Hello,

We are a small firm that builds teaching robots to order for schools and colleges. We need a wheeled humanoid with a hinged waist, a head that pans and tilts, and two arms of six axes each, counting the gripper as one. Pupils will program it in lessons on robotics. We expect to build 60 a year.

It should stand no taller than 1.35 m, pass a 750 mm door opening with its arms hanging, and weigh no more than 75 kg. It drives on hard school floors at 1 m/s or more and climbs a 1 in 12 ramp. It runs on 24 V from its own batteries, for two hours of lessons on a charge.

Each hand must carry 2.3 kg (5 lb) anywhere the arm can reach. It has to pick things off the floor in front of it and off a 750 mm bench, and hold a 66 mm drinks can. It must not tip over when it bows with both hands full.

Our course runs on S-100 (IEEE 696) cards for processor, memory, speech and sonar. They are 254 x 127 mm at 19 mm pitch, and each takes 8 V at up to 1.2 A. Please leave two slots spare. Teachers program through an RS-232 terminal. The sonar should warn of things in the robot's path.

Pupils stand close to it. A stop must latch until a teacher restarts the robot, and neither the arms nor what they hold may drop. Nobody may be crushed where the body folds, and anyone caught must be freed without the drives. Fingers must not be able to reach the machinery inside.

We have a small machine shop with printers and a bench for wiring. Local firms do castings, sheet metal, mouldings in plastic and rubber, gears, circuit boards, welding and finishing for us.

Regards

---

**1. What the arms, waist and wheels must carry**

- The arm is 250 + 259 + 115 = 624 mm from shoulder to fingertips, and the load sits 25 mm short of the tips.
- Held out level, the payload asks 2.3 x 9.81 x 0.599 = 13.5 N m of the shoulder. The arm itself, estimated at 4 kg centred 0.27 m out, adds 10.6 N m. The total is 24 N m.
- The elbow sees 2.3 x 9.81 x 0.349 = 7.9 N m, plus about 3 N m for the forearm: 11 N m. With the elbow bent, the twist axis can see the same.
- At full bow, with the hands kept within 750 mm ahead of the waist axis, 26 kg of upper body and 4.6 kg of payload lie about 0.45 m ahead of it: 135 N m, an estimate.
- On the ramp, 72.6 kg needs 59 N, plus about 14 N of rolling drag. That is 4 N m at each 220 mm wheel.

**2. Bowing without falling over**

The shoulder is 806 mm up and the waist axis 262 mm. A 60 degree bow brings the shoulder down to 582 mm, so a 624 mm arm reaches the floor ahead of the nose.

That bow decides the base. The drive wheels stand at the rear on a 450 mm track, with the two 8.5 kg batteries beside their axle as counterweight. Two castors stand in front. When they trail, their contacts lie 365 mm ahead of the axle.

A single castor would be simpler. With the centre of mass 50 mm inside the front contact, it leaves 225 x 50 / 365 = 31 mm of side margin; the pair leaves 137 mm.

Two rollers behind the drive wheels touch down at 11 degrees of backward tilt, in case a hard start lifts the castors.

Each wheel has a 100 W gear motor and a 13:26 roller chain, which give 7 N m and 110 rpm: π x 0.22 x 110 / 60 = 1.27 m/s.

**3. A screw for the waist**

A shoulder drive gives 22 N m, so the waist would need seven. Instead, a 1,800 N screw actuator lies low between the batteries and works a 105 mm lever. The lever swings 30 degrees either side of vertical, so its effective arm never falls below 91 mm: 1,800 x 0.091 = 164 N m. I rate the axis at 145 N m. The travel is 105 mm of a 110 mm stroke, and the screw locks itself when power goes.

In mid-travel the actuator can make 1,800 x 0.105 = 189 N m. If half goes to each hip, that puts 107 MPa of torsion in the shaft's 20 mm ends, counting only the 16.5 mm left under the keyway. But the lever's hub sits to one side, and one hip alone would see 214 MPa, about where normalized C45 yields. How the hips share the load has to be worked out.

**4. Two joint drives, used twelve times**

- **Worm unit**, for swing, lift, elbow and head tilt (seven). The motor lies along the limb, at right angles to the joint, and so fits inside a slim arm. At the shoulder, 1.2 N m x 40 x 0.48 = 23 N m. Dowels set the centre distance, and a picked shim sets the worm's end play.
- **Spindle unit**, for arm twist, wrist roll and head pan (five). A 2:1 spur pair turns a hollow tube in two bearings. The twist motor gives 5.3 x 2 = 10.6 N m. That is under half of what the shoulder needs, so this unit cannot serve there.

Each shoulder shaft runs in two 6005 bearings about 25 mm apart. With the arm level sideways the inner one sees (24 + 62 x 0.074) / 0.025 = 1,140 N and the outer one 1,200 N, well within their static rating of about 6,000 N.

Every driven joint but wrist roll and head pan has a spring-applied brake or a self-locking screw.

**5. The grip**

An M6 screw pushes a nut with 490 N, and two links share it. Each fingertip gets 245 x 13 / 74 = 43 N. The fingers open to about 77 mm. Holding 22.6 N at the very tips of two plain aluminium fingers needs a friction coefficient of 0.26, and a smooth or oily object at full payload could slip. So each tip has a pad of 2 mm nitrile rubber strip, and the pads leave 73 mm between them. Their hold on oily things is to be tried.

**6. Metal carries, plastic covers**

Load-bearing shells would save a frame, but then every repair would dismantle the joints. So a folded aluminium pan, two side frames and pairs of arm plates take the loads, and ABS shells screw onto them. The screws have shoulders, so only a rubber washer presses on the plastic.

The base's skin is in three pieces. Once the torso's shells are off, the cover comes off forward, the hatch backward, and the tail cover back and up, with the rest of the upper body and its loom in place.

**7. Leads, cards and current**

Arm leads run through the 13 mm bore of the shoulder shaft and cross the lift joint on its axis, so lifting takes no length from them. Over the waist the loom has a free half coil.

The cage has eight slots. Five hold the four course cards and our own servo card. Two fans move air past cards and amplifiers; 30 m³/h carries off 79 W at 8 K, of which 19 W is for two more cards. The amplifiers' heat comes on top, so flow and temperatures inside the closed shells must be measured.

The base fuse is 30 A, for two wheels at 12 A and the waist at 4.2 A.

**8. People close by**

- The stop button, or a touch on a pressure-sensitive edge at the waist, drops the contactor and sets all brakes. Only the start switch restores power. It takes a teacher's key, and springs back.
- A release button lifts the wheels' brakes with the drives dead, so that the robot can be rolled away. A 4 mm key clipped to the back winds the shoulders and the waist by hand.
- Rubber bellows close neck and elbows, rings and flaps close the shoulders while the arms hang, and a folded case guards each chain.

**Making, at 60 a year**

- Shells: vacuum-formed ABS, 2.8 mm on torso and base, 2.2 mm on head and arms. This asks for 3 degrees of draft and halves that leave the tool.
- Pan, frames, panels and chain cases: laser-cut and folded 5052 sheet, 2 to 5 mm, with one inside radius for each thickness.
- Arm and head plates: laser-cut 6061, with bush and dowel holes reamed in one jig.
- Drive blocks and shoulder housings: milled 6061. Each waist upright has its foot and bearing seat machined in one set-up, so that the two bearings line up.
- Shafts and worms: turned C45. Spur gears: hobbed and case hardened. Worm wheels: phosphor bronze.
- Waist lever, hubs and legs: S355, welded.
- Bellows and rings: compression-moulded EPDM. Lugs: printed ABS.
- Bought: motors, actuator, bearings, castors, tyres, chains, batteries, course cards, switchgear and safety edges.

**Assembly**

1. Fit battery frames, tail rollers, wheel drives and tail switches to the pan.
2. Fit keel, actuator, waist shaft and uprights, then switchgear.
3. Bring in the nose from below, complete with castors, sonar and base amplifier. Fit the hips.
4. Build the torso frame with cards and amplifiers, and bolt it to the hip legs.
5. Fit each swing drive, its worm wheel and the shoulder ring to the torso. Build each arm on the bench, push its shaft through the shoulder and fit the circlip.
6. Fit neck bellows and head frame, then the batteries.
7. Fit tail cover, base cover and hatch, then torso and head shells.

To change the batteries, remove the back shell, the hatch and the bars that hold them down.

**Check against the brief**

- Height: met, about 1,225 mm over the crown screw.
- Door: met, under 640 mm with arms hanging.
- Mass: met, 68 kg.
- Speed: met, 1.27 m/s. Ramp: met, 4 N m needed of 7.
- 24 V: met. Two hours: to be tested; 576 Wh is the 20-hour rating, and about 70% of it comes out in two hours, which allows a 200 W average.
- 2.3 kg anywhere: missed as continuous duty. At full stretch the shoulder needs 24 N m against 22 rated, and elbow and twist 11 against 10. Short lifts are within the peaks of 36, 17 and 15 N m. All three need stronger motors, which add weight and must fit the arms. At full bow, level arms would ask about 135 + 72.6 x 9.81 x 0.03 = 156 N m of the waist, against 145 rated, so it needs a stronger actuator, and the waist shaft must be checked for its force.
- Floor and bench: met; upright, the level arm reaches over 300 mm past the nose.
- Drinks can: met for size, 66 mm against 73 mm between the pads.
- Bowing loaded: partly missed, and to be tested. The controller has to be programmed to keep the hands within 750 mm ahead of the waist axis, for an estimated 50 mm margin. Without that limit, level arms leave about 20 mm. So a bowing arm can't use its whole reach. The nose must carry its castors 30 mm further forward, plus what the heavier arms take up, to give level arms 50 mm too; its plate, the pan's sides and the cover have to be redrawn for that. All that is added must stay within the 7 kg left below 75.
- Cards: met, with three slots free. The four course cards take 4.8 A and two more may draw 2.4 A. The servo card feeds 1.5 A at 5 V to the encoders, and is itself held to the 1.2 A of any other card. That makes 4.8 + 2.4 + 1.5 + 1.2 = 9.9 A, which an 8 A supply would miss by 1.9 A; ours gives 12 A.
- RS-232: met, by a socket on the back.
- Sonar: partly missed. It looks out 97 mm above the floor and will not see a table edge. A second transducer is needed at table height, and an input for it. Its place in the chest has to be worked out, and whether the course's sonar card can take it.
- Latching stop: met, by the key in the start switch; a plain button could be pressed by a pupil too. Nothing dropped: missed, and to be tested once changed. An off-centre load can turn the unbraked wrist. It needs a longer motor with a brake, and room for that in the forearm has to be worked out. The shoulder's brake holds 0.06 x 15 x 40 = 36 N m, where 24 are needed; one of 0.03 N m would hold 18 and leave the rest to the worm's friction. The twist's brake holds 0.03 x 200 x 2 = 12 N m against an estimated 11, which is too close, so its new motor needs a stronger brake. The release button leaves the arms' brakes set, or a bent forearm could swing down while it is held. So the hand key turns a loaded shoulder against its brake, with 24 / (40 x 0.48) + 0.06 x 15 = 2.2 N m. That takes 37 N on the key's 60 mm arm; the usual 29 mm arm would take 76 N.
- Folding body: edges fitted at the waist; stopping distance to be tested. The elbows have no edge, so their closing force must be worked out and their motors' current limited to suit. That limit must still leave the 11 N m that a full hand needs; if so much can crush, the elbows need edges too.
- Freeing someone: partly missed. A gripper's screw locks itself and has no hand release, so a pinched finger has to wait for the motor. The elbow's key socket is under its bellows, so a person held by a forearm is freed by winding the shoulder. Each gripper needs a hand release that a load can't trip.
- Machinery out of reach: partly missed. With an arm lifted, the slot in its inner cover lays bare the lift wheel's teeth. A full bow lifts the back shell's hem far enough off the deck for a hand to reach in. A gaiter must close the slot at every lift; whether it folds into the 12 mm between arm and torso is to be tried. A vented rubber apron must close the hem, and fold clear of the safety edge so as not to trip it. The narrow gap between tyre and chain case is to be tested with a finger probe.

The model that follows doesn't have the stronger arm motors, twist brakes and waist actuator, the castors further forward, the second transducer, the wrist's brake, the grippers' hand release, the gaiters and the apron yet. All must be built in and tested before we release it.

design.py (build123d, millimetres) builds the pieces and their assembly, and ends with product, the parts list, where each made piece names the folder of its shop programs. Part 1 of 6:

FILE: design.py
"""MARVIN Mark I: a wheeled teaching humanoid with a hinged waist, a pan and tilt head and two six-axis arms.

The robot faces -y and its left is +x. Limbs are drawn hanging, about their own joints, and posed in the assembly.
"""
import math
from bisect import bisect
from collections import defaultdict
from contextlib import contextmanager
from functools import cache
from itertools import accumulate

from build123d import *


# ---------------------------------------------------------------- axes and pose
WHEEL_Y, WHEEL_Z, WHEEL_X = 185, 110, 225
WAIST_Y, WAIST_Z = -55, 262
SHOULDER_Z, TORSO_SIDE, ARM_X = 806, 208, 263
KNUCKLE = 12  # lift, elbow and tilt pivots lie this far off their limb's middle
UPPER_ARM, FOREARM, HAND = 250, 259, 115
TILT_Z = 965
FOREARM_CLOCK = 30  # forearm shell against the elbow's plane
ELBOW_POSE, PAN_POSE = 30, 30
SWING_POSE, TWIST_POSE, ROLL_POSE = {1: 50, -1: 28}, {1: 37, -1: 48}, {1: 6, -1: 65}  # 1 left, -1 right
WAIST_RANGE, PAN_RANGE, TILT_RANGE = (0, 60), (-80, 80), (-20, 20)
SWING_RANGE, LIFT_RANGE, TWIST_RANGE, ELBOW_RANGE, ROLL_RANGE = (-30, 150), (0, 90), (-80, 80), (0, 100), (-150, 150)
PAYLOAD = 2.3  # kg in each hand
# At the joint: rated and peak N m (N on the gripper's nut), degrees or mm a second, and whether its motor has a spring-applied brake.
# The lead screws of waist and grippers lock themselves; wrist roll and pan carry no weight
WHEEL_DRIVE = (7, 20, 660, True)  # 3.7 N m at 222 rpm, chain 13:26
WAIST_DRIVE = (145, 160, 10)  # 1,800 N at 20 mm/s on an arm of 91 mm at least; the amplifier holds it to its rated 4.2 A
SHOULDER_DRIVE = (22, 36, 30, True)  # 1.2 N m at 200 rpm, greased worm 40:1 at 48 %
ELBOW_DRIVE, TILT_DRIVE = (10, 17, 45, True), (2, 4, 40, True)  # 0.75 N m at 225 rpm, worm 30:1; the amplifier limits the current
TWIST_DRIVE = (10, 15, 45, True)  # 5.3 N m at 15 rpm, spur 15:30; the brake holds 12 N m without the gears' friction
WRIST_DRIVE, PAN_DRIVE = (2, 4, 90), (1, 2, 60)  # 1.2 N m at 30 rpm, spur 15:30
GRIP_DRIVE = (490, 570, 1.8)  # 0.36 N m at 105 rpm on M6 x 1: 43 N at each fingertip

# ---------------------------------------------------------------- shells
DRAFT = 3
BIG_WALL, WALL = 2.8, 2.2  # as formed: torso and base; head and arms
SEAM, ARM_SEAM = 3, 4  # gaps that the black strips fill
COVER_HEAD = (12, 3, 6.8)  # a cover screw's head: across, high, cross
COVER_HOLE, COVER_SHOULDER_D, COVER_THREAD, COVER_WASHER, COVER_SHOULDERS = 8.5, 8, 8, 2.4, {"Cover": 5, "Torso cover": 10, "Head cover": 9.6, "Arm cover": 4.4}
LUG_T, LUG_WIDE, LUG_LONG = 2.5, 18, 22  # lugs inside the head and torso shells, whose eyes the seam's screws pass through
LUG_FALL = {"flank": (0.6, 1.7), "dome": (1.25, 3.1)}  # how far the shell falls away over the middle and the end of a lug's foot
FLAP_T, FLAP_X, FLAP_ARC, FLAP_LAP, FLAP_SLIT = 1.5, (2.5, 33.5), 35, 12, 0.7  # rubber flaps over the shoulder's slot; the last three in degrees
# Rows of a half shell: height, half width at the seam, depth, fullness (2 an ellipse, 5 nearly square)
FACE = [(956, 46, 52, 2.3), (968, 54, 64, 2.4), (982, 63, 73, 2.4), (1000, 73, 79, 2.5), (1027, 84, 85, 2.5), (1050, 91, 88, 2.5), (1076, 96, 91, 2.5), (1102, 99, 93, 2.5),
        (1135, 98, 94, 2.4), (1155, 96, 91, 2.4), (1172, 92, 84, 2.4), (1188, 84, 71, 2.4), (1198, 75, 59, 2.3), (1205, 66, 47, 2.2), (1211, 54, 33, 2.1), (1216, 38, 17, 2), (1219, 20, 4, 2), (1220, 8, -4, 2)]
SKULL_DEPTHS = [46, 54, 61, 69, 78, 84, 89, 92, 92, 89, 83, 71, 59, 47, 33, 17, 4, -4]
HEAD_BOTTOM = 966
HEAD_SCREWS = (1014, 1121)  # heights on the seam; a fifth is in the crown
VISOR_Z, VISOR_TOP, VISOR_FOOT, VISOR_H, VISOR_CORNER = 1111, 128, 120, 34, 5
VISOR_FRONT, VISOR_R, VISOR_T, VISOR_LAP, BROW = 87, 125, 2, 3, 10
VISOR_OUTSIDE, VISOR_ARC = VISOR_R - WALL - 0.1, 32  # a glue line inside the shell; half the angle
CHEST = [(204, 160, 60, 4), (212, 169, 67, 4.2), (224, 180, 75, 4.4), (250, 193, 87, 4.6), (295, 199, 95, 4.6), (400, 200, 101, 4), (500, 202, 107, 3.6), (600, 203, 114, 3.3), (690, 203, 118, 3.1),
         (735, 204, 117, 3), (753, 208, 116, 2.9), (772, 217, 113, 2.8), (806, 227, 104, 2.6), (830, 226, 94, 2.4), (848, 218, 84, 2.2), (859, 207, 77, 2), (872, 165, 68, 2), (882, 126, 60, 2), (892, 88, 53, 2),
         (901, 55, 46, 2), (906, 40, 38, 2)]
BACK_DEPTHS = [96, 96, 96, 97, 98, 101, 104, 105, 105, 105, 105, 105, 99, 90, 82, 76, 68, 60, 53, 46, 38]
LOBE_BOTTOM, TORSO_HEM, TORSO_TOP, NOTCH_X = 212, 301, 901, 141
BACK_HEM = 322  # it stays 25 off the deck at the end of the actuator's stroke
# Pressure-sensitive edges inside the hems, which stop the robot at a touch: below the hem, above it, thick
BACK_EDGE, CHEST_EDGE, EDGE_END = (25, 12, 12), (2.5, 4.5, 5), 8  # they end so far from the seam
TORSO_SCREWS = (396, 640, 881)  # heights on the seam
# Arched steps: corners of the left half, from the middle outward
CHEST_ARCHES = [[(0, 762), (64, 758), (89, 738), (106, 686), (124, 636), (150, 608)], [(0, 699), (48, 697), (69, 678), (86, 632), (117, 610)]]
BASE_ARCH = [(0, -115), (66, -117), (88, -137), (106, -178), (130, -212)]
CHEST_STEP, BASE_STEP, STEP_WIDE, STEP_FADE, BASE_STEP_RUN = 4.5, 12, 9, 50, 140  # the base's step gets lower toward the nose
# Rows of the base cover: y; hump's height; shoulder's height, half width and radius; fender root's x and height; fender's height at x = 280
BASE = [(-287, 108, 106, 150, 6, 156, 96, 92), (-285, 140, 138, 162, 14, 168, 96, 92), (-282, 157, 155, 170, 20, 177, 96, 92), (-271, 169, 167, 178, 24, 188, 96, 92), (-252, 175, 171, 183, 28, 198, 96, 92),
        (-228, 177, 170, 184, 32, 212, 96, 92), (-200, 183, 167, 182, 34, 217, 96, 92), (-170, 195, 166, 181, 34, 215, 101, 92), (-140, 215, 171, 182, 30, 211, 112, 92), (-118, 230, 179, 184, 24, 206, 123, 92),
        (-102, 247, 186, 185, 18, 204, 132, 92), (-90, 273, 191, 184, 15, 202, 139, 92), (-76, 291, 196, 183, 13, 200, 147, 92), (-55, 297, 201, 182, 12, 197, 160, 94), (-20, 296, 205, 180, 12, 192, 182, 104),
        (5, 295, 211, 179, 12, 188, 196, 124), (25, 294, 236, 177, 12, 186, 212, 168), (45, 293, 260, 175, 12, 184, 226, 203), (75, 292, 271, 174, 12, 182, 241, 229), (125, 290, 275, 173, 12, 180, 253, 246),
        (185, 287, 275, 172, 12, 179, 255, 249), (245, 283, 271, 172, 12, 179, 238, 231), (285, 274, 264, 172, 12, 183, 208, 201), (312, 252, 246, 174, 14, 192, 170, 162), (325, 205, 203, 176, 16, 194, 132, 122),
        (329, 150, 148, 176, 16, 190, 100, 95), (331, 108, 106, 172, 6, 180, 96, 92)]
HUMP_X, RIM_Z, FENDER_REACH = 131, 125, 280
FENDER_EDGE = [(266, 0), (252, 170), (253, 340)]  # an arc in plan
NOSE_SCREW_X, NOSE_SCREW_Z, SIDE_NOTCH_Y, SIDE_NOTCH_D = 131, 145, -252, 24
TAIL_SEAM, HATCH_FRONT, HATCH_HALF, HATCH_FLOOR, HATCH_CORNER, HATCH_GAP = 281, WAIST_Y - 6, 158, 218, 8.5, 2.5
HATCH_SCREWS, TONGUE_HALF = (128, 222), 25  # a tongue of the cover holds the front half of the loom's grommet
FENDER_SCREW_X, FENDER_SCREWS, FENDER_SLOPE = 210, (TAIL_SEAM - 14, TAIL_SEAM + 14), 3  # the fender falls outward by so many degrees there
INNER_HALF, OUTER_HALF, UPPER_R, UPPER_END, UPPER_END_HALF = 43, 41, 52, 214, 42
UPPER_CORNER = 15
SHELL_EDGE, UPPER_CROWN, UPPER_HEEL = 9, 28, 11  # edge radii: usual; outer half at the shoulder and at the elbow
UPPER_PAIR_Z, UPPER_PAIR_X, UPPER_LOW_Z, UPPER_HIGH_Z = -111, 12, -182, -61
TWIST_HOLE, CUFF_HOLE, WRIST_HOLE, SHOULDER_HOLE, HIP_HOLE = 68, 65, 25, 96, 42
FORE_START, FORE_END, FORE_HALF, FORE_END_HALF = 54, 257, 37, 32
FORE_FRONT, FORE_BACK, FORE_HEEL = (47, 30), (35, 25), (39, -90)  # depths at elbow and wrist; the corner of the heel
FORE_SCREW_Z = -152
BELLOWS_WALL, RUBBER_FIT = 1.5, 0.979  # rubber is made this much smaller than what it grips
NECK_FOLDS, NECK_PITCH, NECK_FIRST, NECK_CREST, NECK_ROOT = 3, 22.5, 911, 58, 43
NECK_PLATE_D, NECK_PLATE_BORE = 92, 29
ELBOW_FOLDS, ELBOW_PITCH, ELBOW_FIRST, ELBOW_CRESTS, ELBOW_FOLD = 8, 10.7, 29, (46.5, 42.5), 8.5
CUFF_BEAD, CUFF_SLANT, CUFF_WIRE = 64.5, 10, 1.6  # the elbow bellows' bead inside the forearm: below the pivot, degrees, its wire ring
COLLAR_RIDGE, CUFF_BAND, CUFF_SQUEEZE = (0.8, 1.5), (5, 0.6), 0.25  # its upper cuff is clamped behind a ridge on the collar: proud and wide; the band's width and thickness
RING_CREST, RING_FOLD = 56, 4  # the round fold's radius
RING_CUFF, RING_FLARE = 8.5, (2.5, 4)  # its cuff's length, and the flare behind the torso's shells that keeps it in: proud and long
BEAD_PROUD, TRIM_R = 0.7, 2.5
BACK_PANEL, STOP_Z, STOP_HOLE = 104, 748, 22.3  # the back is flat at this depth, for its controls and its fan
BACK_ROW_Z, BACK_UNITS = 612, {"Terminal socket": -45, "Start switch": -15, "Release button": 15}
HAND_KEY, HAND_KEY_AT, KEY_CLIP, KEY_CLIPS = (104, 60), (52, 735), (14, 1.2), (25, 85)  # the short arm is the handle, and clears the neck as it turns; the key lies in two clips: across and wall; their places along it
GROMMET_AT, GROMMET_HOLE, LOOM_D = (-45, -12), 32, 23
GRILLE_HOLE, GRILLE_PITCH, VENT_Z = 5, 12, 790
FAN, FAN_T, FAN_PITCH, FAN_BORE, FAN_HUB, FAN_STRUT = 80, 25, 71.5, 76, 35, 3
CAGE_FAN_Z, BACK_FAN_Z, FAN_GRILLE, FAN_GRILLE_HOLE = 496, 680, {23: 13, 33.5: 19}, 8  # rings of holes: radius and number; 30 m3/h carry 79 W off at 8 K

# ---------------------------------------------------------------- standard parts
PITCH = {2.5: 0.45, 3: 0.5, 4: 0.7, 5: 0.8, 6: 1, 8: 1.25}
CLEAR = {2.5: 2.9, 3: 3.4, 4: 4.5, 5: 5.5, 6: 6.6, 8: 9}
HEADS = {"ISO4762": {2.5: (4.5, 2.5, 2), 3: (5.5, 3, 2.5), 4: (7, 4, 3), 5: (8.5, 5, 4), 6: (10, 6, 5), 8: (13, 8, 6)},
         "ISO7380": {2.5: (4.7, 1.3, 1.5), 4: (7.6, 2.2, 2.5), 5: (9.5, 2.75, 3), 6: (10.5, 3.3, 4), 8: (14, 4.4, 5)},
         "ISO7045": {3: (5.6, 2.4, 3), 4: (8, 3.1, 4.4)}, "low pan": {6: COVER_HEAD}}  # across, high, socket or cross
ANGULAR_CONTACT = {"7198": ("719/8", 7), "71801": ("71801", 6)}  # the pair that takes a worm's thrust: designation, grams
BEARINGS = {"7198": (8, 19, 6), "71801": (12, 21, 5), "6203": (17, 40, 12), "6903": (17, 30, 7), "6804": (20, 32, 7), "6004": (20, 42, 12), "6005": (25, 47, 12)}
CIRCLIPS = {17: (16.2, 1, 3.8), 20: (19, 1.2, 4)}  # DIN 471: groove, thickness, lug
KEYS = {"Hip key": (20, 6, 6, 40, 3.5, 2.8), "Lever key": (25, 8, 7, 56, 4, 3.3),
        "Sprocket key": (12, 4, 4, 16, 2.5, 1.8)}  # DIN 6885 A: shaft, wide, high, long, depth in the shaft and in the hub
PRESS, SLIP, RUN = 0.02, 0.02, 0.04
SEATS = {name: outside - PRESS for name, (_, outside, _) in BEARINGS.items()}  # N7
RIVET_D, RIVET_HOLE, CLINCH_HOLE, CLINCH_HIGH, CLINCH_EDGE = 5, 5.1, 8.7, 4.1, 9
PAD, POST_TAP = 12, 14  # a cover screw's pad, across; the thread in a post's end, deep

# ---------------------------------------------------------------- worm unit: z along the worm, motor below, wheel toward -x
WORM_MODULE, WORM_D, WORM_BACKLASH, WHEEL_WIDE = 1.25, 15, 0.09, 12
BIG_TEETH, SMALL_TEETH = 40, 30
WHEEL_RIM, WHEEL_CHAMFER, WORM_CLEARANCE = 0.5, 0.8, 0.3  # a wheel's rim above its throat; room under the worm's tips
BIG_CENTRES, SMALL_CENTRES = ((WORM_D + WORM_MODULE * teeth) / 2 for teeth in (BIG_TEETH, SMALL_TEETH))
WORM_LEAD = math.pi * WORM_MODULE
WORM_TIP, WORM_ROOT = WORM_D + 2 * WORM_MODULE, WORM_D - 2.4 * WORM_MODULE
WORM_THREAD, WORM_HUB, WORM_HUB_D, WORM_NECK, WORM_SHOULDER = (-7.5, 8.5), (-19.5, -13.5), 14.5, 11.5, 13.5
BLOCK_Z, BLOCK_HALF, BLOCK_SCREW_Z, BLOCK_WINDOW, BLOCK_CHAMFER = (-27, 21.5), 12.5, 9, (13.2, 37), 4
WINDOW_DEEP, WORM_JOURNALS = 7, [BEARINGS[name][0] + PRESS / 4 for name in ("71801", "7198")]  # k5
BLOCK_RELIEF = 19.4  # between the bearing seats; this chamber is packed with synthetic worm-gear grease
# The motor's pilot sets the bearings through a shim, which is picked for each unit (0.2 to 0.8, in steps of 0.02) to leave the worm 0 to 0.02 of end play
WORM_SHIM, SHIM_BORE = 0.5, 17
NEAR_SEAT, NEAR_SEAT_END = BEARINGS["71801"][1] + SLIP / 2, WORM_HUB[0] + WORM_SHIM  # H7; it runs on past the ring, which slides as the shim pushes it
WIND_KEY, WIND_DEEP, WIND_HOLE = 4, 4, 8  # a hexagon key winds a worm or the waist's screw back by hand: across flats, its socket's depth, its hole in a shell
GUARD_HIGH, GUARD_T, GUARD_ROUND, GUARD_SCREW_Y, GUARD_SEAT = 4.5, 3, 8, 14, 1.8  # the cap on the elbow's block
BLOCK_DOWEL_Z, DOWEL_D, DOWEL_DEEP, DOWEL_LONG = (0, -17), 4, 5, {"Dowel": 10, "Long dowel": 14}  # the dowels fix the centre distance
BETWEEN, PLATE_T = 38, 4  # between a limb's side plates; their thickness
MOTOR_SHAFT, MOTOR_FLAT, MOTOR_SHAFT_LONG, MOTOR_PCD, SMALL_MOTOR_PCD, MOTOR_PILOT = 6, 2.5, 21, 26, 22, 10
TWIST_SHAFT, TWIST_FLATS = 8, 6  # the twist motor's shaft has two flats
WORM_MOTOR, ELBOW_MOTOR, TWIST_MOTOR, SMALL_MOTOR = (32, 26, 54, 10), (32, 26, 40, 8), (32, 36, 38, 8), (28, 24, 26, 7)  # across; gearbox, motor and encoder long
BRAKE, WORM_BRAKE, MOTOR_PLUG = (19, 16), (24, 16), (7, 4)  # across and long; the shoulder's brakes hold twice as much; the 8-way plug passes the hollow shafts beside the other leads
SOCKET_WAYS = {"Worm motor": -60, "Twist motor": 60, "Elbow motor": 180}  # about the motor's axis: in a limb each socket looks outward, past the edge of a plate
SWING_CLOCK, ELBOW_CLOCK = {1: 180, -1: 270}, {1: -90, -1: 90}  # how these motors are turned on their four screws, left and right
SOCKET_DEEP, PLUG_LONG, PLUG_NOTCH = 4, 8, 18  # the plug stands so far out of its socket; a plate's notch round it

# ---------------------------------------------------------------- knuckles
PIVOT_D, PIVOT_LONG, LOCK_PIN_D, LOCK_PIN_LONG, LOCK_PIN_AT = 10, 50, 5, 30, 12.5
BUSH_D, BUSH_LONG, BUSH_FLANGE, BUSH_FLANGE_T = 16, 8, 22, 3
FORK_WIDE, FORK_R, FORK_SLOT = BETWEEN - 2 * BUSH_FLANGE_T - 0.3, 12, WHEEL_WIDE + 0.2
FORK_LONG, COLLAR_D, COLLAR_T = 37, 62, 7
STOP_AT, STOP_PIN, COLLAR_PIN = (27, 150), (5, 28, 10), (4, 8, 4)  # the twist's end stops: radius and angle; across, long, and deep in their holes

# ---------------------------------------------------------------- spindles: z along the tube, 0 at the motor's seat, motor toward +x
SPUR_MODULE, GEAR_TEETH, PINION_TEETH, SPUR_BACKLASH = 1, 30, 15, 0.06
SPUR_CENTRES = SPUR_MODULE * (GEAR_TEETH + PINION_TEETH) / 2
TUBE_D, TUBE_BORE, TUBE_SHOULDER, TUBE_TOP = 20, 12, 23.5, BEARINGS["6903"][0]
TUBE_FLATS, GEAR_SEAT, GEAR_BOSS = 17.5, -23, 21  # two flats drive the tube, with 75 MPa at 15 N m; below GEAR_SEAT the gear's bore is round, and centres it
TUBE_FLATS_Z = (GEAR_SEAT - 0.5, -10.4)
SPINDLE_LONG, SPINDLE_LIP, SPINDLE_LIP_D, SPINDLE_WINDOW, SPINDLE_BACK = 38, 3, 26, (-28, -10), (-24, -17)
SEAT_LEAD = (0.3, 0.8)  # the inner bearing seat starts so much wider, for so far
SPINDLE_NOSE, SPINDLE_SCREW, SPINDLE_COVER_Z, KEEPER_AT, SET_SCREW_Z = 33, (14.5, -5), -33, 19.2, -16
GEAR_Z, PINION_Z, PINION_TOP, GEAR_HUB, PINION_HUB = (-27, -19), (-27.5, -18.5), -11.5, 27, 12.4
KEEPER_ANGLES, KEEPER_DEEP = (35, 180), 8.2
PINION_PIN, PINION_SEAT = 16, -21.3  # length of the pin, as thick as the motor's shaft, that the pinion's free end runs on; where the round bore for it ends
STOP_POST, CROSS_PIN_Z, CROSS_PIN_FOOT = (8, 10), -47, 6.3  # end stops of wrists and neck: a sleeve on a keeper screw, and pins across the tube
WRIST_PINS, NECK_PINS = {side: side * (90 - FOREARM_CLOCK) for side in (1, -1)}, (11, 169)  # angles on the tube: the wrist stops at 162 degrees each way, the neck at 83
TWIST_Z, WRIST_Z = UPPER_LOW_Z - SPINDLE_COVER_Z, FORE_SCREW_Z - SPINDLE_COVER_Z
FORK_DROP = UPPER_ARM + TWIST_Z  # motor's seat to the pivot
PAN_Z = TILT_Z - FORK_DROP
WRIST_FLANGE = {0: SPINDLE_NOSE, 30: 32.2, 60: 32.2, 90: 31, 120: 32.2, 150: 30, 180: -SPINDLE_BACK[0]}  # flats: direction and distance
TIE_AXIS, TIE_HIGH, BRACKET_T = 15, 20, 10
LEAD_SLOT, LEAD_SLOT_Z = (44, 14), -62  # where the leads come back in through the upper arm's plates
HEAD_FRAME_SCREWS, TILT_LEAN = (124, 138), 20  # above the tilt axis; the tilt motor leans forward

# ---------------------------------------------------------------- gripper: z = 0 at the wrist, fingers toward -z
PALM_HALF, PALM_T, PALM_BAR, PALM_CHEEK, PALM_LONG = 26, 16, 8, 6, 30
HAND_PLATE_T, HAND_PLATE_LONG, HAND_SCREW = 3, 48, (7, -4)
FINGER_PIVOT, FINGER_BOSS, FINGER_T, FINGER_PIN, TIP_GAP = (22, -41), 6.5, 15.6, 4, 25
LINK_X, LINK_LONG, LINK_T, LINK_WIDE, LINK_PIN = 9, 19, 2.5, 8, 3
NUT_SIZE, SPIGOT_D, SPIGOT_LONG, SPIGOT_SCREW_Z = (26, 10, 8), 16, 14, 9
GRIP_MOTOR_LONG, GRIP_SCREW, GRIP_SCREW_LONG, GRIP_RANGE = 54, 6, 46, (-1.8, 4.5)
FINGER_PAD = (24, 15, 2)  # rubber strip at each fingertip: long, wide, thick

# ---------------------------------------------------------------- torso
SHEET_T, SHEET_R = 3, 4
FRAME_X, FRAME_HALF, FRAME_Z, FRAME_FLANGE, FRAME_FLANGE_Z = 143, 45, (312, 855), 22, (340, 760)
HOUSING_LONG, HOUSING_Y, HOUSING_HALF, HOUSING_LIP, HOUSING_SCREW, HOUSING_DOWEL = 40, (-31, 40), 30, 3, (-23, 22), 7
HOUSING_X, SWING_WHEEL_X, LIFT_X = FRAME_X + SHEET_T, FRAME_X - BETWEEN / 2, ARM_X - KNUCKLE
SWING_HEX, HEX_PLAY, SWING_HUB, SWING_HUB_LONG, SWING_SPIGOT = 21, 0.03, 31, 18, 28  # the wheel sits on a hexagon, which passes the bearings; its flats bear 18 MPa at the peak torque
SWING_STOP_T, SWING_STOP_LONG, SWING_STOP_PIN, OVERRUN = 6, 23, (19, 30), 3  # its pins' radius and angle; degrees past the range
SHAFT_END, SHAFT_BORE, SHAFT_NECK, SHAFT_COLLAR, SHAFT_FORK, SHAFT_SLOT = 20, 13, 24, 30, 48, 41
SHAFT_HEX_Z = (LIFT_X - HOUSING_X - 0.5, LIFT_X - SWING_WHEEL_X + WHEEL_WIDE / 2 + 0.1)
CHEEK_WINDOW = (19, 41, 11)  # the leads' way out of the shoulder's fork: from, to, wide
YOKE_Z, YOKE_RIVET = (837, 857), (37, 846)
PANEL_Y, PANEL_LIP, PANEL_HOLE_Y = -48, -14, 26
BOARD_PANEL_Z, WAIST_PANEL_Z, PANEL_RIVET_Z, LEG_BOLT_Z = (592, 768), (320, 396), (606, 680, 754), (330, 365)
SPEAKER_Z, SPEAKER_CUT, SPEAKER_PITCH = 358, 61, 53
EDGE_RELAY, EDGE_RELAY_X = (40, 40, 25), 78
CAGE_Y, CAGE_Z, CAGE_SCREW_Z, CARD, CARD_PITCH, SLOTS = (-62, 78), (410, 580), (418, 572), (254, 127, 1.6), 19, 8  # IEEE 696 (S-100) cards
CARD_TAB, CARD_BEVEL = (162, 9), (20, 1.1)  # the tongue with the fingers; its bevel: angle, depth
CARD_TAB_X = 38.1 + (CARD_TAB[0] - CARD[0]) / 2  # IEEE 696: the tongue starts 1.5 inches from the edge at pin 1, so a card goes in only one way up
ARM_BOARD, BASE_BOARD, BOARD_T, BOARD_INSET, BOARD_HOLE, STANDOFF = (240, 80), (200, 76), 1.6, 5, 3.2, 8
ARM_BOARD_Z, BASE_BOARD_Y = (637, 723), -178
ARM_SOCKETS, ARM_INLET, ARM_HEADER = [(30 * k, 25) for k in range(-3, 4)], (-90, -28), (45, -29)
BASE_SOCKETS, BASE_INLET, BASE_HEADER = [(54 * k + 12, 20) for k in (-1, 0, 1)], (-84, 14), (45, -31)
LEAD, BRAKE_LEAD = 3.4, 3.8  # a joint motor's cable: two motor cores and four for the encoder; with two more for the brake
CARD_HEADERS, SERVO_HEADERS = {-60: 50, 60: 50}, {-85: 51, -25: 51, 40: 41, 90: 12}  # x and length; right arm, left arm, base, stop line
LOOM_CLIP_X, LOOM_CLIP_REACH, LOOM_CLIP_T = 10, 20, 1.5
LOOM_COIL = [(-55, -22, 337), (-92, -26, 362), (-90, 55, 378), (-40, 48, 399)]  # the loom's slack over the waist

# ---------------------------------------------------------------- base
PAN_T, PAN_R, PAN_Z0, PAN_HALF, PAN_Y, PAN_TOP, PAN_LIP_HALF, PAN_LIP_TOP = 5, 7, 75, 185, (-130, 322), 150, 150, 122
PAN_EAR = (232, 254, 212)  # on each side, for the fender brackets: its top runs between two y, at a height
FLOOR = PAN_Z0 + PAN_T
NOSE_Y, NOSE_Z, NOSE_T = (-264, -136), 120, 10
NOSE_BRACKET_WIDE, NOSE_BRACKET_HOLE_Y = 18, -254
FENDER_BRACKET_SCREWS = (14, 28)  # below the tab; the leg points at the wheel's axle
CASTOR_AT, CASTOR_POSE = (123, -204), 55
CASTOR_D, CASTOR_WIDE, CASTOR_HIGH, CASTOR_TRAIL, CASTOR_PLATE, CASTOR_HOLES = 75, 25, 100, 24, (77, 67, 2.5), (61.5, 51.5)
CASTOR_NOSE, CASTOR_CREASE, CASTOR_LEGS, CASTOR_RINGS = 11.5, 7, (18.5, 15.7), (44, 52, 60)  # the legs stand out so far behind their crease and at their front; rings on the wheel's sides
PAD_SCREW = (13, 10)  # in a castor pad's edge, to each side and above its foot: below the cover's rim
NOSE_BOLTS = [(SIDE_NOTCH_Y, NOSE_Z + NOSE_T / 2), *((CASTOR_AT[1] + way * PAD_SCREW[0], CASTOR_HIGH + PAD_SCREW[1]) for way in (1, -1))]
TAIL_ROLLER, TAIL_SLEEVE, TAIL_AXLE, TAIL_BOLTS, TAIL_T = (50, 20), (12, 22), (335, 53), ((251, 135), (276, 100)), 5  # the rollers land at 11 degrees of backward tilt
UPRIGHT_X, UPRIGHT_T, UPRIGHT_FOOT, UPRIGHT_R, UPRIGHT_SCREWS = 85, 15, 57, 28, (-42, 0, 42)
UPRIGHT_DOWEL, UPRIGHT_DOWELS, WAIST_FLOAT = (6, 16), (-21, 21), 0.2  # a milled foot and two dowels line up each bearing; the shaft's end play, each side
WAIST_SHAFT_D, WAIST_SHAFT_HALF, HIP_TAP, HIP_HUB_D, LEG_T = 25, HOUSING_X, 18, 34, 5
WAIST_SHOULDER, HIP_HUB_X = UPRIGHT_X + UPRIGHT_T - BEARINGS["6004"][2] - 0.5, UPRIGHT_X + UPRIGHT_T + WAIST_FLOAT
LEVER, LEVER_ANGLE, LEVER_T, LEVER_HUB_D, LEVER_HUB_LONG = 105, 30, 6, 42, 60
WELD_RELIEF = (0.5, 14)  # a hub's bore is so much wider, for so far, where its weld shrinks it
LEVER_PIN = (WAIST_Y - LEVER * math.sin(math.radians(LEVER_ANGLE)), WAIST_Z - LEVER * math.cos(math.radians(LEVER_ANGLE)))
WAIST_KEYS = [("Hip key", WAIST_SHAFT_HALF - 23), ("Lever key", (LEVER_T + LEVER_HUB_LONG) / 2), ("Hip key", 23 - WAIST_SHAFT_HALF)]  # 115 MPa at most at the actuator's limit
ANCHOR_Y, CLEVIS_D, CLEVIS_WIDE = 285, 10, 30
ACTUATOR_SHUT, ACTUATOR_STROKE, ACTUATOR_NUT, ACTUATOR_MOTOR = 285, 110, (30, 20, 64), 46  # the stroke ends 1.6 degrees past each end of the range; its nut: across, long, and its place when shut
KEEL_T, KEEL_Y, KEEL_HIGH, KEEL_SCREWS = 12, (-114, 309), 40, (-100, -10, 110, 220, 295)
CHAIN_PITCH, CHAIN_ROLLER, CHAIN_LINKS, CHAIN_X, SPROCKET_T, MOTOR_TEETH, WHEEL_TEETH = 9.525, 6.35, 50, 196, 5.3, 13, 26  # ISO 606 06B-1
CHAIN_CENTRES, CHAIN_RISE = 143.9, 3
CASE_T, CASE_R, CASE_HALF, CASE_TAPER, CASE_HIGH, CASE_POST = 2, 3, 29, 8, 17, 30  # chain case; half width at the motor
CASE_TRAY, CASE_CAP, CASE_SCREWS, CASE_POSTS = (-112, 45), (-114, -182), [(-60, 0), (-100, 0)], [(-174, 16), (-174, -16)]  # from the axle, along the chain
WHEEL_MOTOR_D, WHEEL_MOTOR_PCD, WHEEL_MOTOR_SHAFT, SPROCKET_SCREW_Z, TENSION = 58, 44, KEYS["Sprocket key"][0], 9, 4
WHEEL_SHAFT_LONG, SPROCKET_KEY_Z = 32, 22.5
AXLE_FLANGE, AXLE_FLANGE_T, AXLE_PILOT, AXLE_PCD = 46, 8, 22, 36
RIM_D, RIM_WIDE, TYRE_WIDE, WHEEL_HUB_D, SPROCKET_BORE, SPROCKET_PCD = 160, 36, 42, 69, 48, 58
DISH, DISH_DEEP, TYRE_BORE = (72, 148), 30, 154  # the tyre is stretched onto the rim
WHEEL_HUB_X = (CHAIN_X - SPROCKET_T / 2, 240)
BATTERY, BATTERY_AT, BATTERY_PLAY, BATTERY_POST, BATTERY_POST_LONG = (125, 165, 175), (93, 175), 2.5, 92, 178  # the case may be 2 over or under, each way
BAR_Z, BATTERY_PAD = FLOOR + PLATE_T + BATTERY_POST_LONG, (150, 10)  # the posts set the bar's height; a strip of sponge rubber takes up the battery's: long and thick
BAR_T, BAR_END, BAR_WAIST = 12, 6, 12
CONVERTER, CONTACTOR, JUNCTION = (90, 50, 35), (40, 40, 55), (40, 24, 25)
CONVERTER_AT, CONTACTOR_AT, JUNCTION_AT = (-138, -55), (138, -85), (138, -30)
CONVERTER_SCREWS, SWITCHGEAR_SCREWS, MODULE_FOOT = 104, 52, 5
SONAR_Y, SONAR_Z, SONAR_EAR, SONAR_BRACKET_WIDE, SONAR_BRACKET_SCREW = -192, 97, 9, 66, (18, -175)  # its back and its axis; its screws lie below that
INLET_Z, INLET_HOLE, INLET_X = 105, 16, (126, 94, 62, 30, -30, -62, -94, -126)
INLETS = ("Main fuse", "Main switch", "Logic fuse", "Base fuse", "Arm fuse", "Arm fuse", "Charge fuse", "Charge socket")  # along the tail


# ================================================================ helpers
def sin(degrees):
    return math.sin(math.radians(degrees))


def cos(degrees):
    return math.cos(math.radians(degrees))


def tan(degrees):
    return math.tan(math.radians(degrees))


def polar(radius, degrees):
    return radius * cos(degrees), radius * sin(degrees)


def ease(t):
    t = min(max(t, 0), 1)
    return t * t * (3 - 2 * t)


def faired(rows, pitch):
    """Rows about pitch(first column) apart, on curves that pass through the given ones and never overshoot them."""
    steps = [math.hypot(b[0] - a[0], max(abs(v - u) for u, v in zip(a[1:], b[1:]))) for a, b in zip(rows, rows[1:])]
    rates = [[(v - u) / h for u, v in zip(a, b)] for a, b, h in zip(rows, rows[1:], steps)]
    slopes = [rates[0], *([2 * p * q / (p + q) if p * q > 0 else 0 for p, q in zip(a, b)] for a, b in zip(rates, rates[1:])), rates[-1]]
    run, out, s = [0, *accumulate(steps)], [], 0
    while s < run[-1] - 2:
        k = bisect(run, s) - 1
        t, h = (s - run[k]) / steps[k], steps[k]
        out.append([(1 + 2 * t) * (1 - t) ** 2 * a + t * (1 - t) ** 2 * h * p + t * t * (3 - 2 * t) * b + t * t * (t - 1) * h * q
                    for a, b, p, q in zip(rows[k], rows[k + 1], slopes[k], slopes[k + 1])])
        s += pitch(out[-1][0])
    return out + [list(rows[-1])]


def spaced(line, count):
    """count + 1 points evenly along a line of points."""
    run = [0, *accumulate((b - a).length for a, b in zip(line, line[1:]))]
    spots = [(bisect(run, s := run[-1] * k / count) - 1, s) for k in range(1, count)]
    return [line[0], *(line[i] + (line[i + 1] - line[i]) * ((s - run[i]) / (run[i + 1] - run[i])) for i, s in spots), line[-1]]


def half_section(z, wide, deep, full, count):
    """A section of a half shell toward -y, with draft; it starts 10 behind the seam, where it is trimmed."""
    lean = min(tan(DRAFT) * (deep + 10), 0.2 * wide)
    rise = [(sin(t) ** (2 / full), abs(cos(t)) ** (2 / full)) for t in (90 * ease(k / 60) for k in range(60))] + [(1, 0)]
    quarter = spaced([Vector((wide + 1 - lean * s) * c, 10 - (deep + 10) * s, z) for s, c in rise], count)
    return quarter + [Vector(-p.X, p.Y, z) for p in quarter[-2::-1]]


def softened(net):
    """The net with its creases eased, as hot sheet lies over a tool."""
    eased = lambda line: [line[0], *((a + b * 4 + c) / 6 for a, b, c in zip(line, line[1:], line[2:])), line[-1]]
    return [list(row) for row in zip(*map(eased, zip(*map(eased, net))))]


def inset(net, wall):
    """The net of points that lies one wall inside a net of sections."""
    last, end = len(net) - 1, len(net[0]) - 1
    return [[p + (row[min(j + 1, end)] - row[max(j - 1, 0)]).cross(net[min(i + 1, last)][j] - net[max(i - 1, 0)][j]).normalized() * wall for j, p in enumerate(row)] for i, row in enumerate(net)]


def curve(points):
    return Edge.make_spline(points, parameters=list(range(len(points))))


def formed_wall(net, wall):
    """A sheet of even thickness, lofted through the sections of its outer face."""
    rows = list(zip(net, inset(net, wall)))
    sides = Solid.make_loft([Wire([curve(a), Edge.make_line(a[-1], b[-1]), curve(b[::-1]), Edge.make_line(b[0], a[0])]) for a, b in rows]).faces()
    return Solid(Shell([*sides, *(Face.make_surface_from_curves(curve(a), curve(b)) for a, b in (rows[0], rows[-1]))]))


@cache
def rounded_arch(corners):
    line = [(-corners[1][0], corners[1][1]), *corners]
    for _ in range(3):
        line = [line[0], *((a[0] + (b[0] - a[0]) * t, a[1] + (b[1] - a[1]) * t) for a, b in zip(line, line[1:]) for t in (0.25, 0.75)), line[-1]]
    return line


def arch_step(corners, x, v, deep):
    """How deep the panel under an arch is sunk at (x, v). The step runs out toward the arch's feet."""
    x, line = abs(x), rounded_arch(tuple(corners))
    if not corners[-1][1] - STEP_FADE / 2 < v < corners[0][1] + STEP_WIDE:
        return 0
    a, b = min(zip(line, line[1:]), key=lambda ab: math.dist((x, v), ab[0]) + math.dist((x, v), ab[1]))
    under = ((b[1] - a[1]) * (x - a[0]) - (b[0] - a[0]) * (v - a[1])) / math.dist(a, b)
    return deep * ease(0.5 + under / STEP_WIDE) * ease(0.5 + (v - corners[-1][1]) / STEP_FADE)


def seam_line(net, y=-SEAM / 2):
    """Where the +x side of a half shell's net crosses the plane y, from the bottom up."""
    crown = [row[len(row) // 2] for row in net[::-1]]
    return [a + (b - a) * ((y - a.Y) / (b.Y - a.Y)) for row in (*net, crown) for a, b in zip(row, row[1:]) if a.Y > y >= b.Y]


def seam_seat(net, z, side=1):
    """The outer face at the seam at height z, as a plane that looks outward with its x along the robot's y."""
    line = seam_line(net)
    a, b = next((a, b) for a, b in zip(line, line[1:]) if a.Z <= z < b.Z)
    return Plane((side * (a.X + (b.X - a.X) * (z - a.Z) / (b.Z - a.Z)), 0, z), (0, 1, 0), (side * (b.Z - a.Z), 0, a.X - b.X))


def pad_seat(seat, net, wall):
    """Where a flat pad under a seam screw meets the inside of the shells."""
    line = [Vector(math.copysign(p.X, seat.origin.X), 0, p.Z) for p in spaced(seam_line(inset(net, wall), -PAD / 2), 1500)]
    return seat.offset(min(q.Z for q in map(seat.to_local_coords, line) if abs(q.Y) < PAD / 2 + 0.5 and q.Z > -15) - 0.05)


def upright(d, high, at=0, mode=Mode.ADD):
    """A cylinder on the z axis, from at up (or down) by high."""
    with Locations((0, 0, at + high / 2)):
        return Cylinder(d / 2, abs(high), mode=mode)


def slab(x, y, z, mode=Mode.ADD):
    """A box between two x, two y and two z."""
    with Locations(tuple(sum(span) / 2 for span in (x, y, z))):
        return Box(*(abs(b - a) for a, b in (x, y, z)), mode=mode)


def drilled(d, deep, at=0):
    """A blind hole down from z = at, ending in the drill's point."""
    tip = d / 2 / tan(59)
    upright(d, -deep, at, Mode.SUBTRACT)
    with Locations((0, 0, at - deep - tip / 2)):
        Cone(0, d / 2, tip, mode=Mode.SUBTRACT)


def tapped(d, deep):
    """A blind tapped hole down from z = 0; the tap drill goes two pitches deeper."""
    drilled(d - PITCH[d], deep + 2 * PITCH[d])
    upright(d, -deep, mode=Mode.SUBTRACT)


def dowelled(d, deep, fit=-PRESS):
    """A blind reamed hole down from z = 0, for a pin."""
    drilled(d - 0.2, deep + 1.5)
    upright(d + fit, -deep, mode=Mode.SUBTRACT)


def holes(d, *spots):
    """Round holes in the sketch."""
    with Locations(*spots):
        Circle(d / 2, mode=Mode.SUBTRACT)


def half_profile(points, broken=(), edge=0.5):
    """A half section (diameter, z) to revolve about z; the corners with these numbers are chamfered."""
    with BuildSketch(Plane.XZ, mode=Mode.PRIVATE) as section:
        Polygon(*[(d / 2, z) for d, z in points], align=None)
        if broken:
            chamfer([section.vertices().sort_by_distance((points[k][0] / 2, points[k][1]))[0] for k in broken], edge)
    return section.sketch


def rounded(corners):
    """An outline through corners (x, y, radius)."""
    with BuildSketch(mode=Mode.PRIVATE) as outline:
        Polygon(*[c[:2] for c in corners], align=None)
        for x, y, radius in corners:
            if radius:
                fillet(outline.vertices().sort_by_distance((x, y))[0], radius)
    return outline.sketch


def hexagon(flats):
    """Its corners point along x."""
    with BuildSketch(mode=Mode.PRIVATE) as outline:
        RegularPolygon(flats / 2, 6, major_radius=False)
    return outline.sketch


def bend(start, outward, up, long, thick, radius, angle=90):
    """The bend of a sheet. It starts at the middle of an edge of the sheet's inner face, and turns from outward toward up."""
    start, outward, up = Vector(start), Vector(outward), Vector(up)
    section = Plane(start - up * (thick / 2), up, outward) * Face.make_rect(thick, long)
    return Solid.revolve(section, angle, Axis(start + up * radius, outward.cross(up)))


def gear_outline(module, teeth, backlash):
    """Involute teeth of 20 degrees; one points along +x."""
    pitch = module * teeth / 2
    base, root, tip = pitch * cos(20), pitch - 1.25 * module, pitch + module
    unrolled = lambda r: math.degrees(math.sqrt(max(r * r / base ** 2 - 1, 0)) - math.acos(min(base / r, 1)))
    flank = lambda r, k, side: polar(r, k * 360 / teeth + side * (90 / teeth - math.degrees(backlash / 2 / pitch) + unrolled(pitch) - unrolled(r)))
    low, edges = max(base, root + 0.25 * module), []
    for k in range(teeth):
        for side in (-1, 1):
            edges += [Edge.make_line(flank(root, k, side), flank(low, k, side)), Edge.make_three_point_arc(*(flank(r, k, side) for r in (low, (low + tip) / 2, tip)))]
        edges += [Edge.make_line(flank(tip, k, -1), flank(tip, k, 1)), Edge.make_line(flank(root, k, 1), flank(root, k + 1, -1))]
    return Face(Wire(edges))

# ================================================================ shells
def visor_margin(x, z):
    """How far (x, z) lies outside the visor's window."""
    half = (VISOR_TOP + VISOR_FOOT) / 4 + (VISOR_TOP - VISOR_FOOT) / 2 * (z - VISOR_Z) / VISOR_H
    u, v = abs(x) - half + VISOR_CORNER, abs(z - VISOR_Z) - VISOR_H / 2 + VISOR_CORNER
    return math.hypot(max(u, 0), max(v, 0)) - VISOR_CORNER


@cache
def face_net():
    def recessed(p):
        floor = VISOR_R - VISOR_FRONT - math.sqrt(VISOR_R ** 2 - p.X ** 2)
        return Vector(p.X, floor + (p.Y - floor) * ease((visor_margin(p.X, p.Z) - 1) / BROW), p.Z)
    return [[recessed(p) for p in half_section(*row, 40)] for row in faired(FACE, lambda z: 3 + 3 * ease((abs(z - VISOR_Z) - 30) / 30))]


@cache
def skull_net():
    return [half_section(*row, 16) for row in faired([(z, w, d, n) for (z, w, _, n), d in zip(FACE, SKULL_DEPTHS)], lambda z: 7)]


@cache
def chest_net():
    rows = faired(CHEST, lambda z: 4 + 6 * ease((abs(z - 685) - 85) / 50))
    return [[p + Vector(0, sum(arch_step(arch, p.X, p.Z, CHEST_STEP) for arch in CHEST_ARCHES) * ease((165 - abs(p.X)) / 30), 0) for p in half_section(*row, 60)] for row in rows]


@cache
def back_net():
    rows = faired([(z, w, d, n) for (z, w, _, n), d in zip(CHEST, BACK_DEPTHS)], lambda z: 9)
    return [[Vector(p.X, max(p.Y, -BACK_PANEL), p.Z) for p in half_section(*row, 24)] for row in rows]


def base_section(y, hump, shoulder, wide, radius, root_x, root_z, fender):
    """A section of the base cover: hump, shoulder, side and fender, with blends between them."""
    flat = 1 - ease((hump - shoulder) / 70)  # the hump's side lies down as it runs out into the nose
    corners = [(0, hump), (HUMP_X - 14 * flat, hump - 1), (HUMP_X + 5 + 4 * flat, shoulder), (wide, shoulder - 2), (root_x, root_z), (FENDER_REACH, fender)]
    corners = [Vector(x, y, z) for x, z in corners]
    half, start = [], corners[0]
    for a, b, c, blend, count in zip(corners, corners[1:], corners[2:], (11, 9, radius * 1.3, 16), (26, 5, 3, 4)):
        before, after = (b + (p - b) * (blend ** -3 + (0.45 * (p - b).length) ** -3) ** (-1 / 3) / (p - b).length for p in (a, c))
        half += [start + (before - start) * (k / count) for k in range(count)]
        half += [before * (1 - t) ** 2 + b * 2 * t * (1 - t) + after * t * t for t in (k / 5 for k in range(5))]
        start = after
    half += [start + (corners[-1] - start) * (k / 8) ** 1.3 for k in range(9)]
    half = [p - Vector(0, 0, arch_step(BASE_ARCH, p.X, y, BASE_STEP * ease(1 + (y - BASE_ARCH[0][1]) / BASE_STEP_RUN)) * ease((135 - p.X) / 25)) for p in half]
    return [Vector(-p.X, y, p.Z) for p in half[:0:-1]] + half


@cache
def base_net():
    return softened([base_section(*row)[::-1] for row in faired(BASE, lambda y: 4 + 8 * ease((abs(y + 165) - 70) / 120))])


def head_seats():
    crown = Plane((0, 0, seam_line(skull_net())[-1].Z), (0, 1, 0), (0, 0, 1))
    return [seam_seat(skull_net(), z, side) for z in HEAD_SCREWS for side in (1, -1)] + [crown]


def torso_seats():
    return [seam_seat(back_net(), z, side) for z in TORSO_SCREWS for side in (1, -1)]


def base_line(x):
    """The cover's outer face at x, from nose to tail."""
    return [next(a + (b - a) * ((x - a.X) / (b.X - a.X)) for a, b in zip(row, row[1:]) if a.X > x >= b.X) for row in base_net()]


def deck_seats(x, ys, side):
    """The cover's outer face at x and each of ys, looking up; their y points to the rear."""
    line = base_line(x)
    spans = [(y, a, b) for y in ys for a, b in zip(line, line[1:]) if a.Y <= y < b.Y]
    return [Plane((side * x, y, a.Z + (b.Z - a.Z) * (y - a.Y) / (b.Y - a.Y)), (1, 0, 0), (0, a.Z - b.Z, b.Y - a.Y)) for y, a, b in spans]


def hatch_seats(side):
    return deck_seats(BATTERY_AT[0], HATCH_SCREWS, side)


def fender_seats(side):
    """Behind a wheel: the cover's screw, then the tail cover's; x points outward."""
    return [Plane(Plane(seat.origin, (side, 0, 0), seat.z_dir).location * Rot(0, FENDER_SLOPE, 0)) for seat in deck_seats(FENDER_SCREW_X, FENDER_SCREWS, side)]


def base_seats():
    """The cover's outer face at the two screws in the nose and the two in the tail."""
    line = base_line(NOSE_SCREW_X)
    spans = [(a, b) for a, b in zip(line, line[1:]) if (a.Z < NOSE_SCREW_Z) != (b.Z < NOSE_SCREW_Z)]
    return [Plane((side * NOSE_SCREW_X, a.Y + (b.Y - a.Y) * (NOSE_SCREW_Z - a.Z) / (b.Z - a.Z), NOSE_SCREW_Z), (1, 0, 0), (0, a.Z - b.Z, b.Y - a.Y)) for a, b in spans for side in (1, -1)]


def visor_window():
    with BuildSketch(Plane.XZ) as window:
        Polygon(*[(side * wide / 2, VISOR_Z + up * VISOR_H / 2) for side, wide, up in ((-1, VISOR_FOOT, -1), (1, VISOR_FOOT, -1), (1, VISOR_TOP, 1), (-1, VISOR_TOP, 1))], align=None)
        fillet(window.vertices(), VISOR_CORNER)
    return window.sketch


def head_half(net):
    with BuildPart() as shell:
        add(formed_wall(net, WALL))
        with Locations((0, -SEAM / 2, HEAD_BOTTOM)):
            Box(300, 150, 300, align=(Align.CENTER, Align.MAX, Align.MIN), mode=Mode.INTERSECT)
        with Locations(*head_seats()):
            Cylinder(COVER_HOLE / 2, 12, mode=Mode.SUBTRACT)
    return shell.part


def make_face_shell():
    with BuildPart() as shell:
        add(head_half(face_net()))
        extrude(visor_window(), amount=120, dir=(0, -1, 0), mode=Mode.SUBTRACT)
    return shell.part


def make_rear_head_shell():
    return head_half(skull_net())

def torso_half(net, bottom):
    with BuildPart() as shell:
        add(formed_wall(net, BIG_WALL))
        with Locations((0, -SEAM / 2, bottom)):
            Box(2 * TORSO_SIDE, 150, TORSO_TOP - bottom, align=(Align.CENTER, Align.MAX, Align.MIN), mode=Mode.INTERSECT)
        with Locations(*torso_seats()):
            Cylinder(COVER_HOLE / 2, 12, mode=Mode.SUBTRACT)
        with Locations((0, 0, SHOULDER_Z)):
            Cylinder(SHOULDER_HOLE / 2, 500, rotation=(0, 90, 0), mode=Mode.SUBTRACT)
    return shell.part


def shell_lug(form, front):
    """Its foot is cemented inside a shell toward +x, and its eye lies across the seam; a rear lug's eye lies under a front lug's."""
    eye, (middle, end) = LUG_WIDE / 2, LUG_FALL[form]
    with BuildPart() as lug:
        with BuildSketch(Plane.XZ):
            with BuildLine():
                foot = ThreePointArc((PAD / 2 - 0.5 * front, 0), ((PAD / 2 + LUG_LONG) / 2, -middle), (LUG_LONG, -end))
                if front:
                    Polyline(foot @ 1, (LUG_LONG, -end - LUG_T), (eye + 0.5, -LUG_T), (-eye, -LUG_T), (-eye, -0.8), (-PAD / 2, 0), foot @ 0)
                else:
                    Polyline(foot @ 1, (LUG_LONG, -2 * LUG_T), (-PAD / 2, -2 * LUG_T), (-eye, 0.8 - 2 * LUG_T), (-eye, 0), foot @ 0)
            make_face()
            if not front:
                Rectangle(LUG_WIDE + 1, 2 * LUG_T, mode=Mode.SUBTRACT)
        extrude(amount=eye, both=True)
        Hole(COVER_HOLE / 2)
    return lug.part


def make_front_flank_lug():
    return shell_lug("flank", True)


def make_rear_flank_lug():
    return shell_lug("flank", False)


def make_front_dome_lug():
    return shell_lug("dome", True)


def make_rear_dome_lug():
    return shell_lug("dome", False)


def waist_notch():
    with BuildSketch(Plane.XZ) as notch:
        with Locations((0, TORSO_HEM)):
            RectangleRounded(2 * NOTCH_X, 120, 7, align=(Align.CENTER, Align.MAX))
    return notch.sketch


def make_chest_shell():
    with BuildPart() as shell:
        add(torso_half(chest_net(), LOBE_BOTTOM))
        extrude(waist_notch(), amount=120, dir=(0, -1, 0), mode=Mode.SUBTRACT)
    return shell.part


def fan_holes(z=0):
    return [(a * FAN_PITCH / 2, z + b * FAN_PITCH / 2) for a in (1, -1) for b in (1, -1)]


def back_holes():
    """x, z and size of the holes for buttons and socket, the fan, the loudspeaker's grille and the vents. The shell is drawn turned round."""
    grille = [(0, 0)] + [polar(ring * GRILLE_PITCH, k * 60 / ring) for ring in (1, 2) for k in range(6 * ring)]
    outlet = [polar(radius, 90 + k * 360 / count) for radius, count in FAN_GRILLE.items() for k in range(count)]
    return [(0, STOP_Z, STOP_HOLE), *((-x, BACK_ROW_Z, INLET_HOLE + 0.2) for x in BACK_UNITS.values()),
            *((x, BACK_FAN_Z + z, FAN_GRILLE_HOLE) for x, z in outlet), *((*spot, CLEAR[4]) for spot in fan_holes(BACK_FAN_Z)),
            *((x, SPEAKER_Z + z, GRILLE_HOLE) for x, z in grille), *((k * GRILLE_PITCH, VENT_Z, GRILLE_HOLE) for k in range(-5, 6))]


def swing_key_ways():
    """On the hand key's way down to each swing worm."""
    return [Plane((side * SWING_WHEEL_X, -BIG_CENTRES, TORSO_SCREWS[2] - 10)) for side in (1, -1)]


def make_back_shell():
    with BuildPart() as shell:
        add(torso_half(back_net(), BACK_HEM))
        with BuildSketch(Plane.XZ.offset(80)):
            for x, z, d in back_holes():
                with Locations(Location((x, z), 45)):
                    Circle(d / 2)
        extrude(amount=40, mode=Mode.SUBTRACT)
        with Locations(*swing_key_ways()):
            Cylinder(WIND_HOLE / 2, 30, mode=Mode.SUBTRACT)
    return shell.part


def net_level(net, z):
    """A section of a net at height z."""
    return [next(a + (b - a) * ((z - a.Z) / (b.Z - a.Z)) for a, b in zip(column, column[1:]) if a.Z <= z < b.Z) for column in zip(*net)]


def hem_edge(net, hem, size, x0, x1):
    """A length of sensing edge, glued inside a shell's hem from x0 to x1."""
    (below, above, thick), inside = size, inset(net, BIG_WALL)
    rows = [net_level(inside, hem - below + (below + above) * k / 2) for k in range(3)]
    return formed_wall([[p for p, q in zip(row, rows[-1]) if x0 < q.X < x1 and q.Y < -EDGE_END] for row in rows], thick)


def make_back_safety_edge():
    with BuildPart() as edge:
        add(hem_edge(back_net(), BACK_HEM, BACK_EDGE, -TORSO_SIDE, TORSO_SIDE))
    return edge.part


def make_chest_safety_edge():
    """Three lengths in series: over the hump, and under each lobe."""
    lobe = NOTCH_X + CHEST_EDGE[2]
    with BuildPart() as edge:
        for hem, x0, x1 in ((TORSO_HEM, -NOTCH_X, NOTCH_X), (LOBE_BOTTOM, lobe, TORSO_SIDE), (LOBE_BOTTOM, -TORSO_SIDE, -lobe)):
            add(hem_edge(chest_net(), hem, CHEST_EDGE, x0, x1))
    return edge.part


def base_plan():
    with BuildSketch(Plane.XY.offset(RIM_Z)) as plan:
        with BuildLine():
            ThreePointArc(*FENDER_EDGE)
            Polyline(FENDER_EDGE[0], (FENDER_EDGE[0][0], -320), (0, -320))
            Line(FENDER_EDGE[2], (0, FENDER_EDGE[2][1]))
            mirror(about=Plane.YZ)
        make_face()
    return plan.sketch


@cache
def trimmed_base():
    with BuildPart() as cover:
        add(formed_wall(base_net(), BIG_WALL))
        extrude(base_plan(), amount=200, dir=(0, 0, 1), mode=Mode.INTERSECT)
        with Locations((0, SIDE_NOTCH_Y, RIM_Z + 4)):
            Cylinder(SIDE_NOTCH_D / 2, 500, rotation=(0, 90, 0), mode=Mode.SUBTRACT)
    return cover.part


def grommet_seat():
    column = [min(row, key=lambda p: abs(p.X - GROMMET_AT[0])) for row in base_net()]
    return Pos(*GROMMET_AT, min(column, key=lambda p: abs(p.Y - GROMMET_AT[1])).Z)


def hatch_opening(inward=0):
    """From the hips to the tail, round the tongue; set in by so much."""
    half, front, (x, y), corner = HATCH_HALF - inward, HATCH_FRONT + inward, GROMMET_AT, HATCH_CORNER - inward
    tongue = lambda side: [(x + side * (TONGUE_HALF + inward), front, corner), (x + side * (TONGUE_HALF + inward), y - HATCH_GAP / 2 + inward, 2 + inward)]
    return Plane.XY.offset(HATCH_FLOOR + inward) * rounded([(-half, front, corner), *tongue(-1), *tongue(1)[::-1], (half, front, corner), (half, TAIL_SEAM + 20, corner), (-half, TAIL_SEAM + 20, corner)])


def waist_holes():
    """For the hips' hubs and the loom's grommet; cover and hatch share each of them."""
    with Locations((0, WAIST_Y, WAIST_Z)):
        Cylinder(HIP_HOLE / 2, 2 * HATCH_HALF, rotation=(0, 90, 0), mode=Mode.SUBTRACT)
    with Locations(grommet_seat()):
        Cylinder(GROMMET_HOLE / 2, 12, mode=Mode.SUBTRACT)


def make_battery_hatch():
    """Lies flush in the deck; the gap round it vents batteries and motors."""
    with BuildPart() as hatch:
        add(trimmed_base())
        extrude(hatch_opening(HATCH_GAP), amount=100, dir=(0, 0, 1), mode=Mode.INTERSECT)
        split(bisect_by=Plane.XZ.offset(-TAIL_SEAM))
        waist_holes()
        with Locations(*hatch_seats(1), *hatch_seats(-1)):
            Cylinder(COVER_HOLE / 2, 12, mode=Mode.SUBTRACT)
    return hatch.part


def cover_seats(tail):
    """The four screws of the base cover, or of the tail cover."""
    return [*base_seats()[2 * tail:2 * tail + 2], fender_seats(1)[tail], fender_seats(-1)[tail]]


def make_base_cover():
    with BuildPart() as cover:
        add(trimmed_base())
        split(bisect_by=Plane.XZ.offset(-TAIL_SEAM))
        extrude(hatch_opening(), amount=100, dir=(0, 0, 1), mode=Mode.SUBTRACT)
        waist_holes()
        with Locations(*cover_seats(False)):
            Cylinder(COVER_HOLE / 2, 12, mode=Mode.SUBTRACT)
    return cover.part


def waist_key_way():
    """On the hand key's way to the actuator, at the tail."""
    return Plane((0, PAN_Y[1], LEVER_PIN[1] + ACTUATOR_MOTOR), z_dir=(0, 1, 0))


def make_tail_cover():
    with BuildPart() as cover:
        add(trimmed_base())
        split(bisect_by=Plane.XZ.offset(-TAIL_SEAM - HATCH_GAP), keep=Keep.BOTTOM)
        with Locations(*cover_seats(True)):
            Cylinder(COVER_HOLE / 2, 12, mode=Mode.SUBTRACT)
        with Locations(waist_key_way()):
            Cylinder(WIND_HOLE / 2, 20, mode=Mode.SUBTRACT)
    return cover.part


def upper_arm_taper(radius=UPPER_R, corner=UPPER_CORNER):
    foot = Vector(UPPER_END_HALF - UPPER_CORNER, UPPER_CORNER - UPPER_END)
    return foot, math.degrees(math.asin((radius - corner) / foot.length) - math.atan2(foot.X, -foot.Y))


def upper_arm_outline(at_shoulder, at_elbow):
    """The upper arm from the side, in y and z, set in by so much: round about the shoulder, tapering to the elbow."""
    radius, corner = UPPER_R - at_shoulder, UPPER_CORNER - at_elbow
    foot, taper = upper_arm_taper(radius, corner)
    top, side, bend, end = Vector(polar(radius, -taper)), *(foot + Vector(polar(corner, a)) for a in (-taper, -45, -90))
    left = lambda p: Vector(-p.X, p.Y)
    return Face(Wire([Edge.make_three_point_arc(top, (0, radius), left(top)), Edge.make_line(left(top), left(side)), Edge.make_three_point_arc(left(side), left(bend), left(end)),
                      Edge.make_line(left(end), end), Edge.make_three_point_arc(end, bend, side), Edge.make_line(side, top)]))
